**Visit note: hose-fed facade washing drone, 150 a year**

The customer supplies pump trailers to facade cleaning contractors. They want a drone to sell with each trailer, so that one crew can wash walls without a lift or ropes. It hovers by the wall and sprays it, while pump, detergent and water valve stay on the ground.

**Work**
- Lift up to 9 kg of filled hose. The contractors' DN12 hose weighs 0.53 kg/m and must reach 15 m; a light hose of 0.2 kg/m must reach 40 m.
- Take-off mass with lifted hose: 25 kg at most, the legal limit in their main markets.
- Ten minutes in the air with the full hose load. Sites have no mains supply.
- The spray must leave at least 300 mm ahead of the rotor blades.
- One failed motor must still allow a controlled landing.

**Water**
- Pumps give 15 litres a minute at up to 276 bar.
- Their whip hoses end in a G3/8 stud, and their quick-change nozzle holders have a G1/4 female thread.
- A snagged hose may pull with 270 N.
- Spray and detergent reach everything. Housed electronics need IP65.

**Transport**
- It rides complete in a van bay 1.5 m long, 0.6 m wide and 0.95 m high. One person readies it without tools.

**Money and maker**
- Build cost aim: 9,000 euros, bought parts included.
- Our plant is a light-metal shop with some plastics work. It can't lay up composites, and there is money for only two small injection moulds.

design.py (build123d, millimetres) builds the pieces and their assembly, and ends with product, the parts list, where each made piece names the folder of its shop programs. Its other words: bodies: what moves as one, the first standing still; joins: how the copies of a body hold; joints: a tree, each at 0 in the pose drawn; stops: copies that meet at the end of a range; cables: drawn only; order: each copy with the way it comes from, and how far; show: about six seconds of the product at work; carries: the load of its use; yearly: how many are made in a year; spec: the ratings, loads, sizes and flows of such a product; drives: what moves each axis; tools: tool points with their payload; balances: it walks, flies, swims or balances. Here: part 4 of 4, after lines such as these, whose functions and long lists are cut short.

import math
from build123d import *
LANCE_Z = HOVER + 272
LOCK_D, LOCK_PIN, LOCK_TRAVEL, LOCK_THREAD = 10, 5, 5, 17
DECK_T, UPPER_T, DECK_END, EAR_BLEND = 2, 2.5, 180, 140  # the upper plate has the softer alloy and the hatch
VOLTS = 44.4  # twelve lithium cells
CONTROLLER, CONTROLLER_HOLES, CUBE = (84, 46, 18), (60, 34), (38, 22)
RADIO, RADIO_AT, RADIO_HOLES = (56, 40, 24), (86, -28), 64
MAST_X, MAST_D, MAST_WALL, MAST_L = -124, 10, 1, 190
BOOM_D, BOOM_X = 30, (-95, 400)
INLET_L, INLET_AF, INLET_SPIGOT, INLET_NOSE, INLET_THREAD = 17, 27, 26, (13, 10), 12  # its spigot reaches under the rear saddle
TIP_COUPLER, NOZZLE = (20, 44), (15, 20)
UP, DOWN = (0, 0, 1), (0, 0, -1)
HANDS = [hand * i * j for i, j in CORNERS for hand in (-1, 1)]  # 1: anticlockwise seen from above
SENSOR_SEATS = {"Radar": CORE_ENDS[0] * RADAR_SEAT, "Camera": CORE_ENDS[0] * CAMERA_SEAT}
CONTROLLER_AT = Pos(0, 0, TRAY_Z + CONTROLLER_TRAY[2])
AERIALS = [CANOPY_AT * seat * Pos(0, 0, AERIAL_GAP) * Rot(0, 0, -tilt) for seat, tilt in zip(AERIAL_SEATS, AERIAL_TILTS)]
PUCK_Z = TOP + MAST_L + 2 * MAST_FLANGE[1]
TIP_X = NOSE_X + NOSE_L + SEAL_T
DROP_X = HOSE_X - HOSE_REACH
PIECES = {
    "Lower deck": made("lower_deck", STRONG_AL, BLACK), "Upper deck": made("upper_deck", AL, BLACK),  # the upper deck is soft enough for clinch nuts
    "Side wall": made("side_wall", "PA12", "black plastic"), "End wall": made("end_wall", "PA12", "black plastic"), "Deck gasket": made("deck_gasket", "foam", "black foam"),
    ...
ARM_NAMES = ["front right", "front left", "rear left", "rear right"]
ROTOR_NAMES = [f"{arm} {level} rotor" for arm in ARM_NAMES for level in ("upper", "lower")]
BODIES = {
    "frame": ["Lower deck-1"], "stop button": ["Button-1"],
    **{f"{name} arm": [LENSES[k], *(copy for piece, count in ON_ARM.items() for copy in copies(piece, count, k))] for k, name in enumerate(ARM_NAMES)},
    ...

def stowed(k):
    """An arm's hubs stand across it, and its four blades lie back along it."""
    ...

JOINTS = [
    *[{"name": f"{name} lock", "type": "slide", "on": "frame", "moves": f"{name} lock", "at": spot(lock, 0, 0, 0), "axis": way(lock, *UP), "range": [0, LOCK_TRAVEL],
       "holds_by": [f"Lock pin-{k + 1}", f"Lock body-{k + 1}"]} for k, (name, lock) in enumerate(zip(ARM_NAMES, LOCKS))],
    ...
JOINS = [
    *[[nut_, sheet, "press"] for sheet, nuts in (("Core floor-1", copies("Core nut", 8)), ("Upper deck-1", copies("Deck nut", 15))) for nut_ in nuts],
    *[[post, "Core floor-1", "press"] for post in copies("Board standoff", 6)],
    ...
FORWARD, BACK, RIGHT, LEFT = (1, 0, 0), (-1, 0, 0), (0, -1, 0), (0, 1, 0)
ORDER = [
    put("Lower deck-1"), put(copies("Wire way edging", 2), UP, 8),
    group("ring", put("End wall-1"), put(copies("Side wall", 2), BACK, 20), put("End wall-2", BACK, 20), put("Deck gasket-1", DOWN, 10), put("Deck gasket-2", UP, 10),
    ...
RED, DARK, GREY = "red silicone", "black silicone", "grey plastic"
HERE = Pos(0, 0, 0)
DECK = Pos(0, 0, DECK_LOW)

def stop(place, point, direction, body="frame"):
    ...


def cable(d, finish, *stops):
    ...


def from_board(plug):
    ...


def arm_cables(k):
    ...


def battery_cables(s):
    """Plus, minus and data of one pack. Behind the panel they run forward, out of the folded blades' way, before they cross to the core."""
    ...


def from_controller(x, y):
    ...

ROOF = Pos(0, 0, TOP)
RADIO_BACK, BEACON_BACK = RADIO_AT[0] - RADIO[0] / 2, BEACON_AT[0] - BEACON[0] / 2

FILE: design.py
CABLES = [
    *[each for k in range(4) for each in arm_cables(k)], *battery_cables(0), *battery_cables(1),
    *[cable(3, RED, from_board(plug), stop(DECK, (76, y, 0), UP), stop(CONTROLLER_AT, (CONTROLLER[0] / 2, y, 9), BACK)) for plug, y in (("controller A", -5), ("controller B", 5))],
    cable(3, RED, from_board("radar"), stop(SENSOR_SEATS["Radar"], (2.5, 0, 0), DOWN)), cable(3, RED, from_board("camera"), stop(SENSOR_SEATS["Camera"], (-2.5, 0, 0), DOWN)),
    cable(3, GREY, stop(SENSOR_SEATS["Radar"], (-2.5, 0, 0), UP), stop(DECK, (86, 0, 0), (-0.3, 0, 1)), stop(CONTROLLER_AT, (CONTROLLER[0] / 2, 0, 14), BACK)),
    cable(3, GREY, stop(SENSOR_SEATS["Camera"], (2.5, 0, 0), UP), stop(DECK, (92, -6, 0), UP), stop(DECK, (60, -14, 44), (-1, -0.5, 0.1)), stop(ROOF, (35, -32, 2), (0, -0.5, 1)),
          stop(ROOF, (RADIO_BACK, -42, 14), FORWARD)),
    cable(3, RED, from_board("radio"), stop(DECK, (-86, -3, 0), UP), stop(DECK, (-52, -16, 45), (1, -0.6, 0.1)), stop(ROOF, (-12, -29, 2), (1, -0.1, 0.4)), stop(ROOF, (RADIO_BACK, -28, 10), FORWARD)),
    cable(3, RED, from_board("beacon"), stop(DECK, (-86, 3, 0), UP), stop(DECK, (-52, 16, 45), (1, 0.6, 0.1)), stop(ROOF, (-12, 29, 2), (1, 0.1, 0.4)), stop(ROOF, (BEACON_BACK, 34, 7), FORWARD)),
    cable(2.5, GREY, from_controller(1, -12), stop(ROOF, (RADIO_BACK, -16, 12), FORWARD)),
    cable(2.5, GREY, from_controller(1, 12), stop(ROOF, (40, 17, 3), (1, 0.45, 0.9)), stop(ROOF, (BEACON_BACK, 24, 10), FORWARD)),
    cable(4, DARK, stop(HERE, (MAST_X, 0, PUCK_Z), DOWN), stop(ROOF, (MAST_X, 0, -UPPER_T), DOWN), stop(CONTROLLER_AT, (-CONTROLLER[0] / 2, 0, 12), FORWARD)),
    *[cable(2, DARK, stop(place, (0, 0, -12), DOWN), stop(ROOF, (x, RADIO_AT[1] - 12, RADIO[2]), DOWN)) for place, x in zip(AERIALS, (RADIO_BACK + 6, RADIO_AT[0]))],
]

STOWED = {joint: value for k in range(4) for joint, value in stowed(k).items()}
TOP_SPEED = 5800 * 6  # degrees a second


def all_arms(joint, value):
    return {f"{name} {joint}": value for name in ARM_NAMES}


product = {
    "name": "Tethered facade washing drone",
    "yearly": 150,
    "pieces": PIECES, "bodies": BODIES, "joins": JOINS, "joints": JOINTS,
    "stops": [{"joint": f"{name} fold", "at": end, "between": [f"Arm socket-{k + 1}", f"Hinge block-{k + 1}"]} for k, name in enumerate(ARM_NAMES) for end in (0, 90)],
    # rated is what the motor bears continuously, at 25 A; hover at 25 kg takes 1 N m at 4,000 rpm, and a rear pair with the whole payload 1.3 at 4,500
    "drives": [{"joint": name, "by": [f"Motor stator-{n + 1}", f"Motor can-{n + 1}"], "rated": 1.4, "peak": 2.2, "speed": TOP_SPEED} for n, name in enumerate(ROTOR_NAMES)],
    # a pair of rotors gives 128 N, the lower in the upper's wash: 1.9 times the weight with 9 kg of hose and water. Where 25 kg is the legal limit, 6.4 kg are left
    "tools": [{"on": "Inlet-1", "at": [BOOM_X[0] - INLET_L, 0, LANCE_Z], "payload_kg": 9}],
    "balances": True,
    "carries": [{"on": ["Inlet-1"], "newtons": 90}],
    "cables": CABLES, "order": ORDER,
    "show": [
        {"move": {**STOWED, **all_arms("lock", LOCK_TRAVEL)}, "seconds": 0.5},
        {"move": all_arms("fold", 90), "seconds": 0.8},
        {"move": all_arms("lock", 0), "seconds": 0.2},
        {"move": all_arms("lock", LOCK_TRAVEL), "seconds": 0.2},
        {"move": all_arms("fold", 0), "seconds": 0.8},
        {"move": {**dict.fromkeys(STOWED, 0), **all_arms("lock", 0)}, "seconds": 0.5},
        {"light": True, "seconds": 0.2},
        {"move": {name: 1800 * hand for name, hand in zip(ROTOR_NAMES, HANDS)}, "seconds": 3.2, "steady": True},
    ],
    "spec": {
        "grams": 16000 + 500,
        "volts": VOLTS, "watts": 3600,  # in hover at 25 kg; full thrust takes 11,000
        "ip": 65,  # of deck, core and canopy, which are closed on gaskets while the arms are spread; the motors are IP55 and the lamp boards potted in clear resin
        # a snagged hose, the jet's recoil, and two rotors' full thrust, which is the same on each arm
        "loads": [{"on": "Inlet-1", "newtons": 270, "way": DOWN}, {"on": "Nozzle-1", "newtons": 70, "way": BACK}, {"on": "Motor pod-1", "newtons": 130, "way": UP}],
        "flows": [{"of": "water", "bar": 276, "in": [DROP_X, 0, 3], "out": [TIP_X + TIP_COUPLER[1] + NOZZLE[1] - 10, 0, LANCE_Z], "bore": 6}],
    },
}
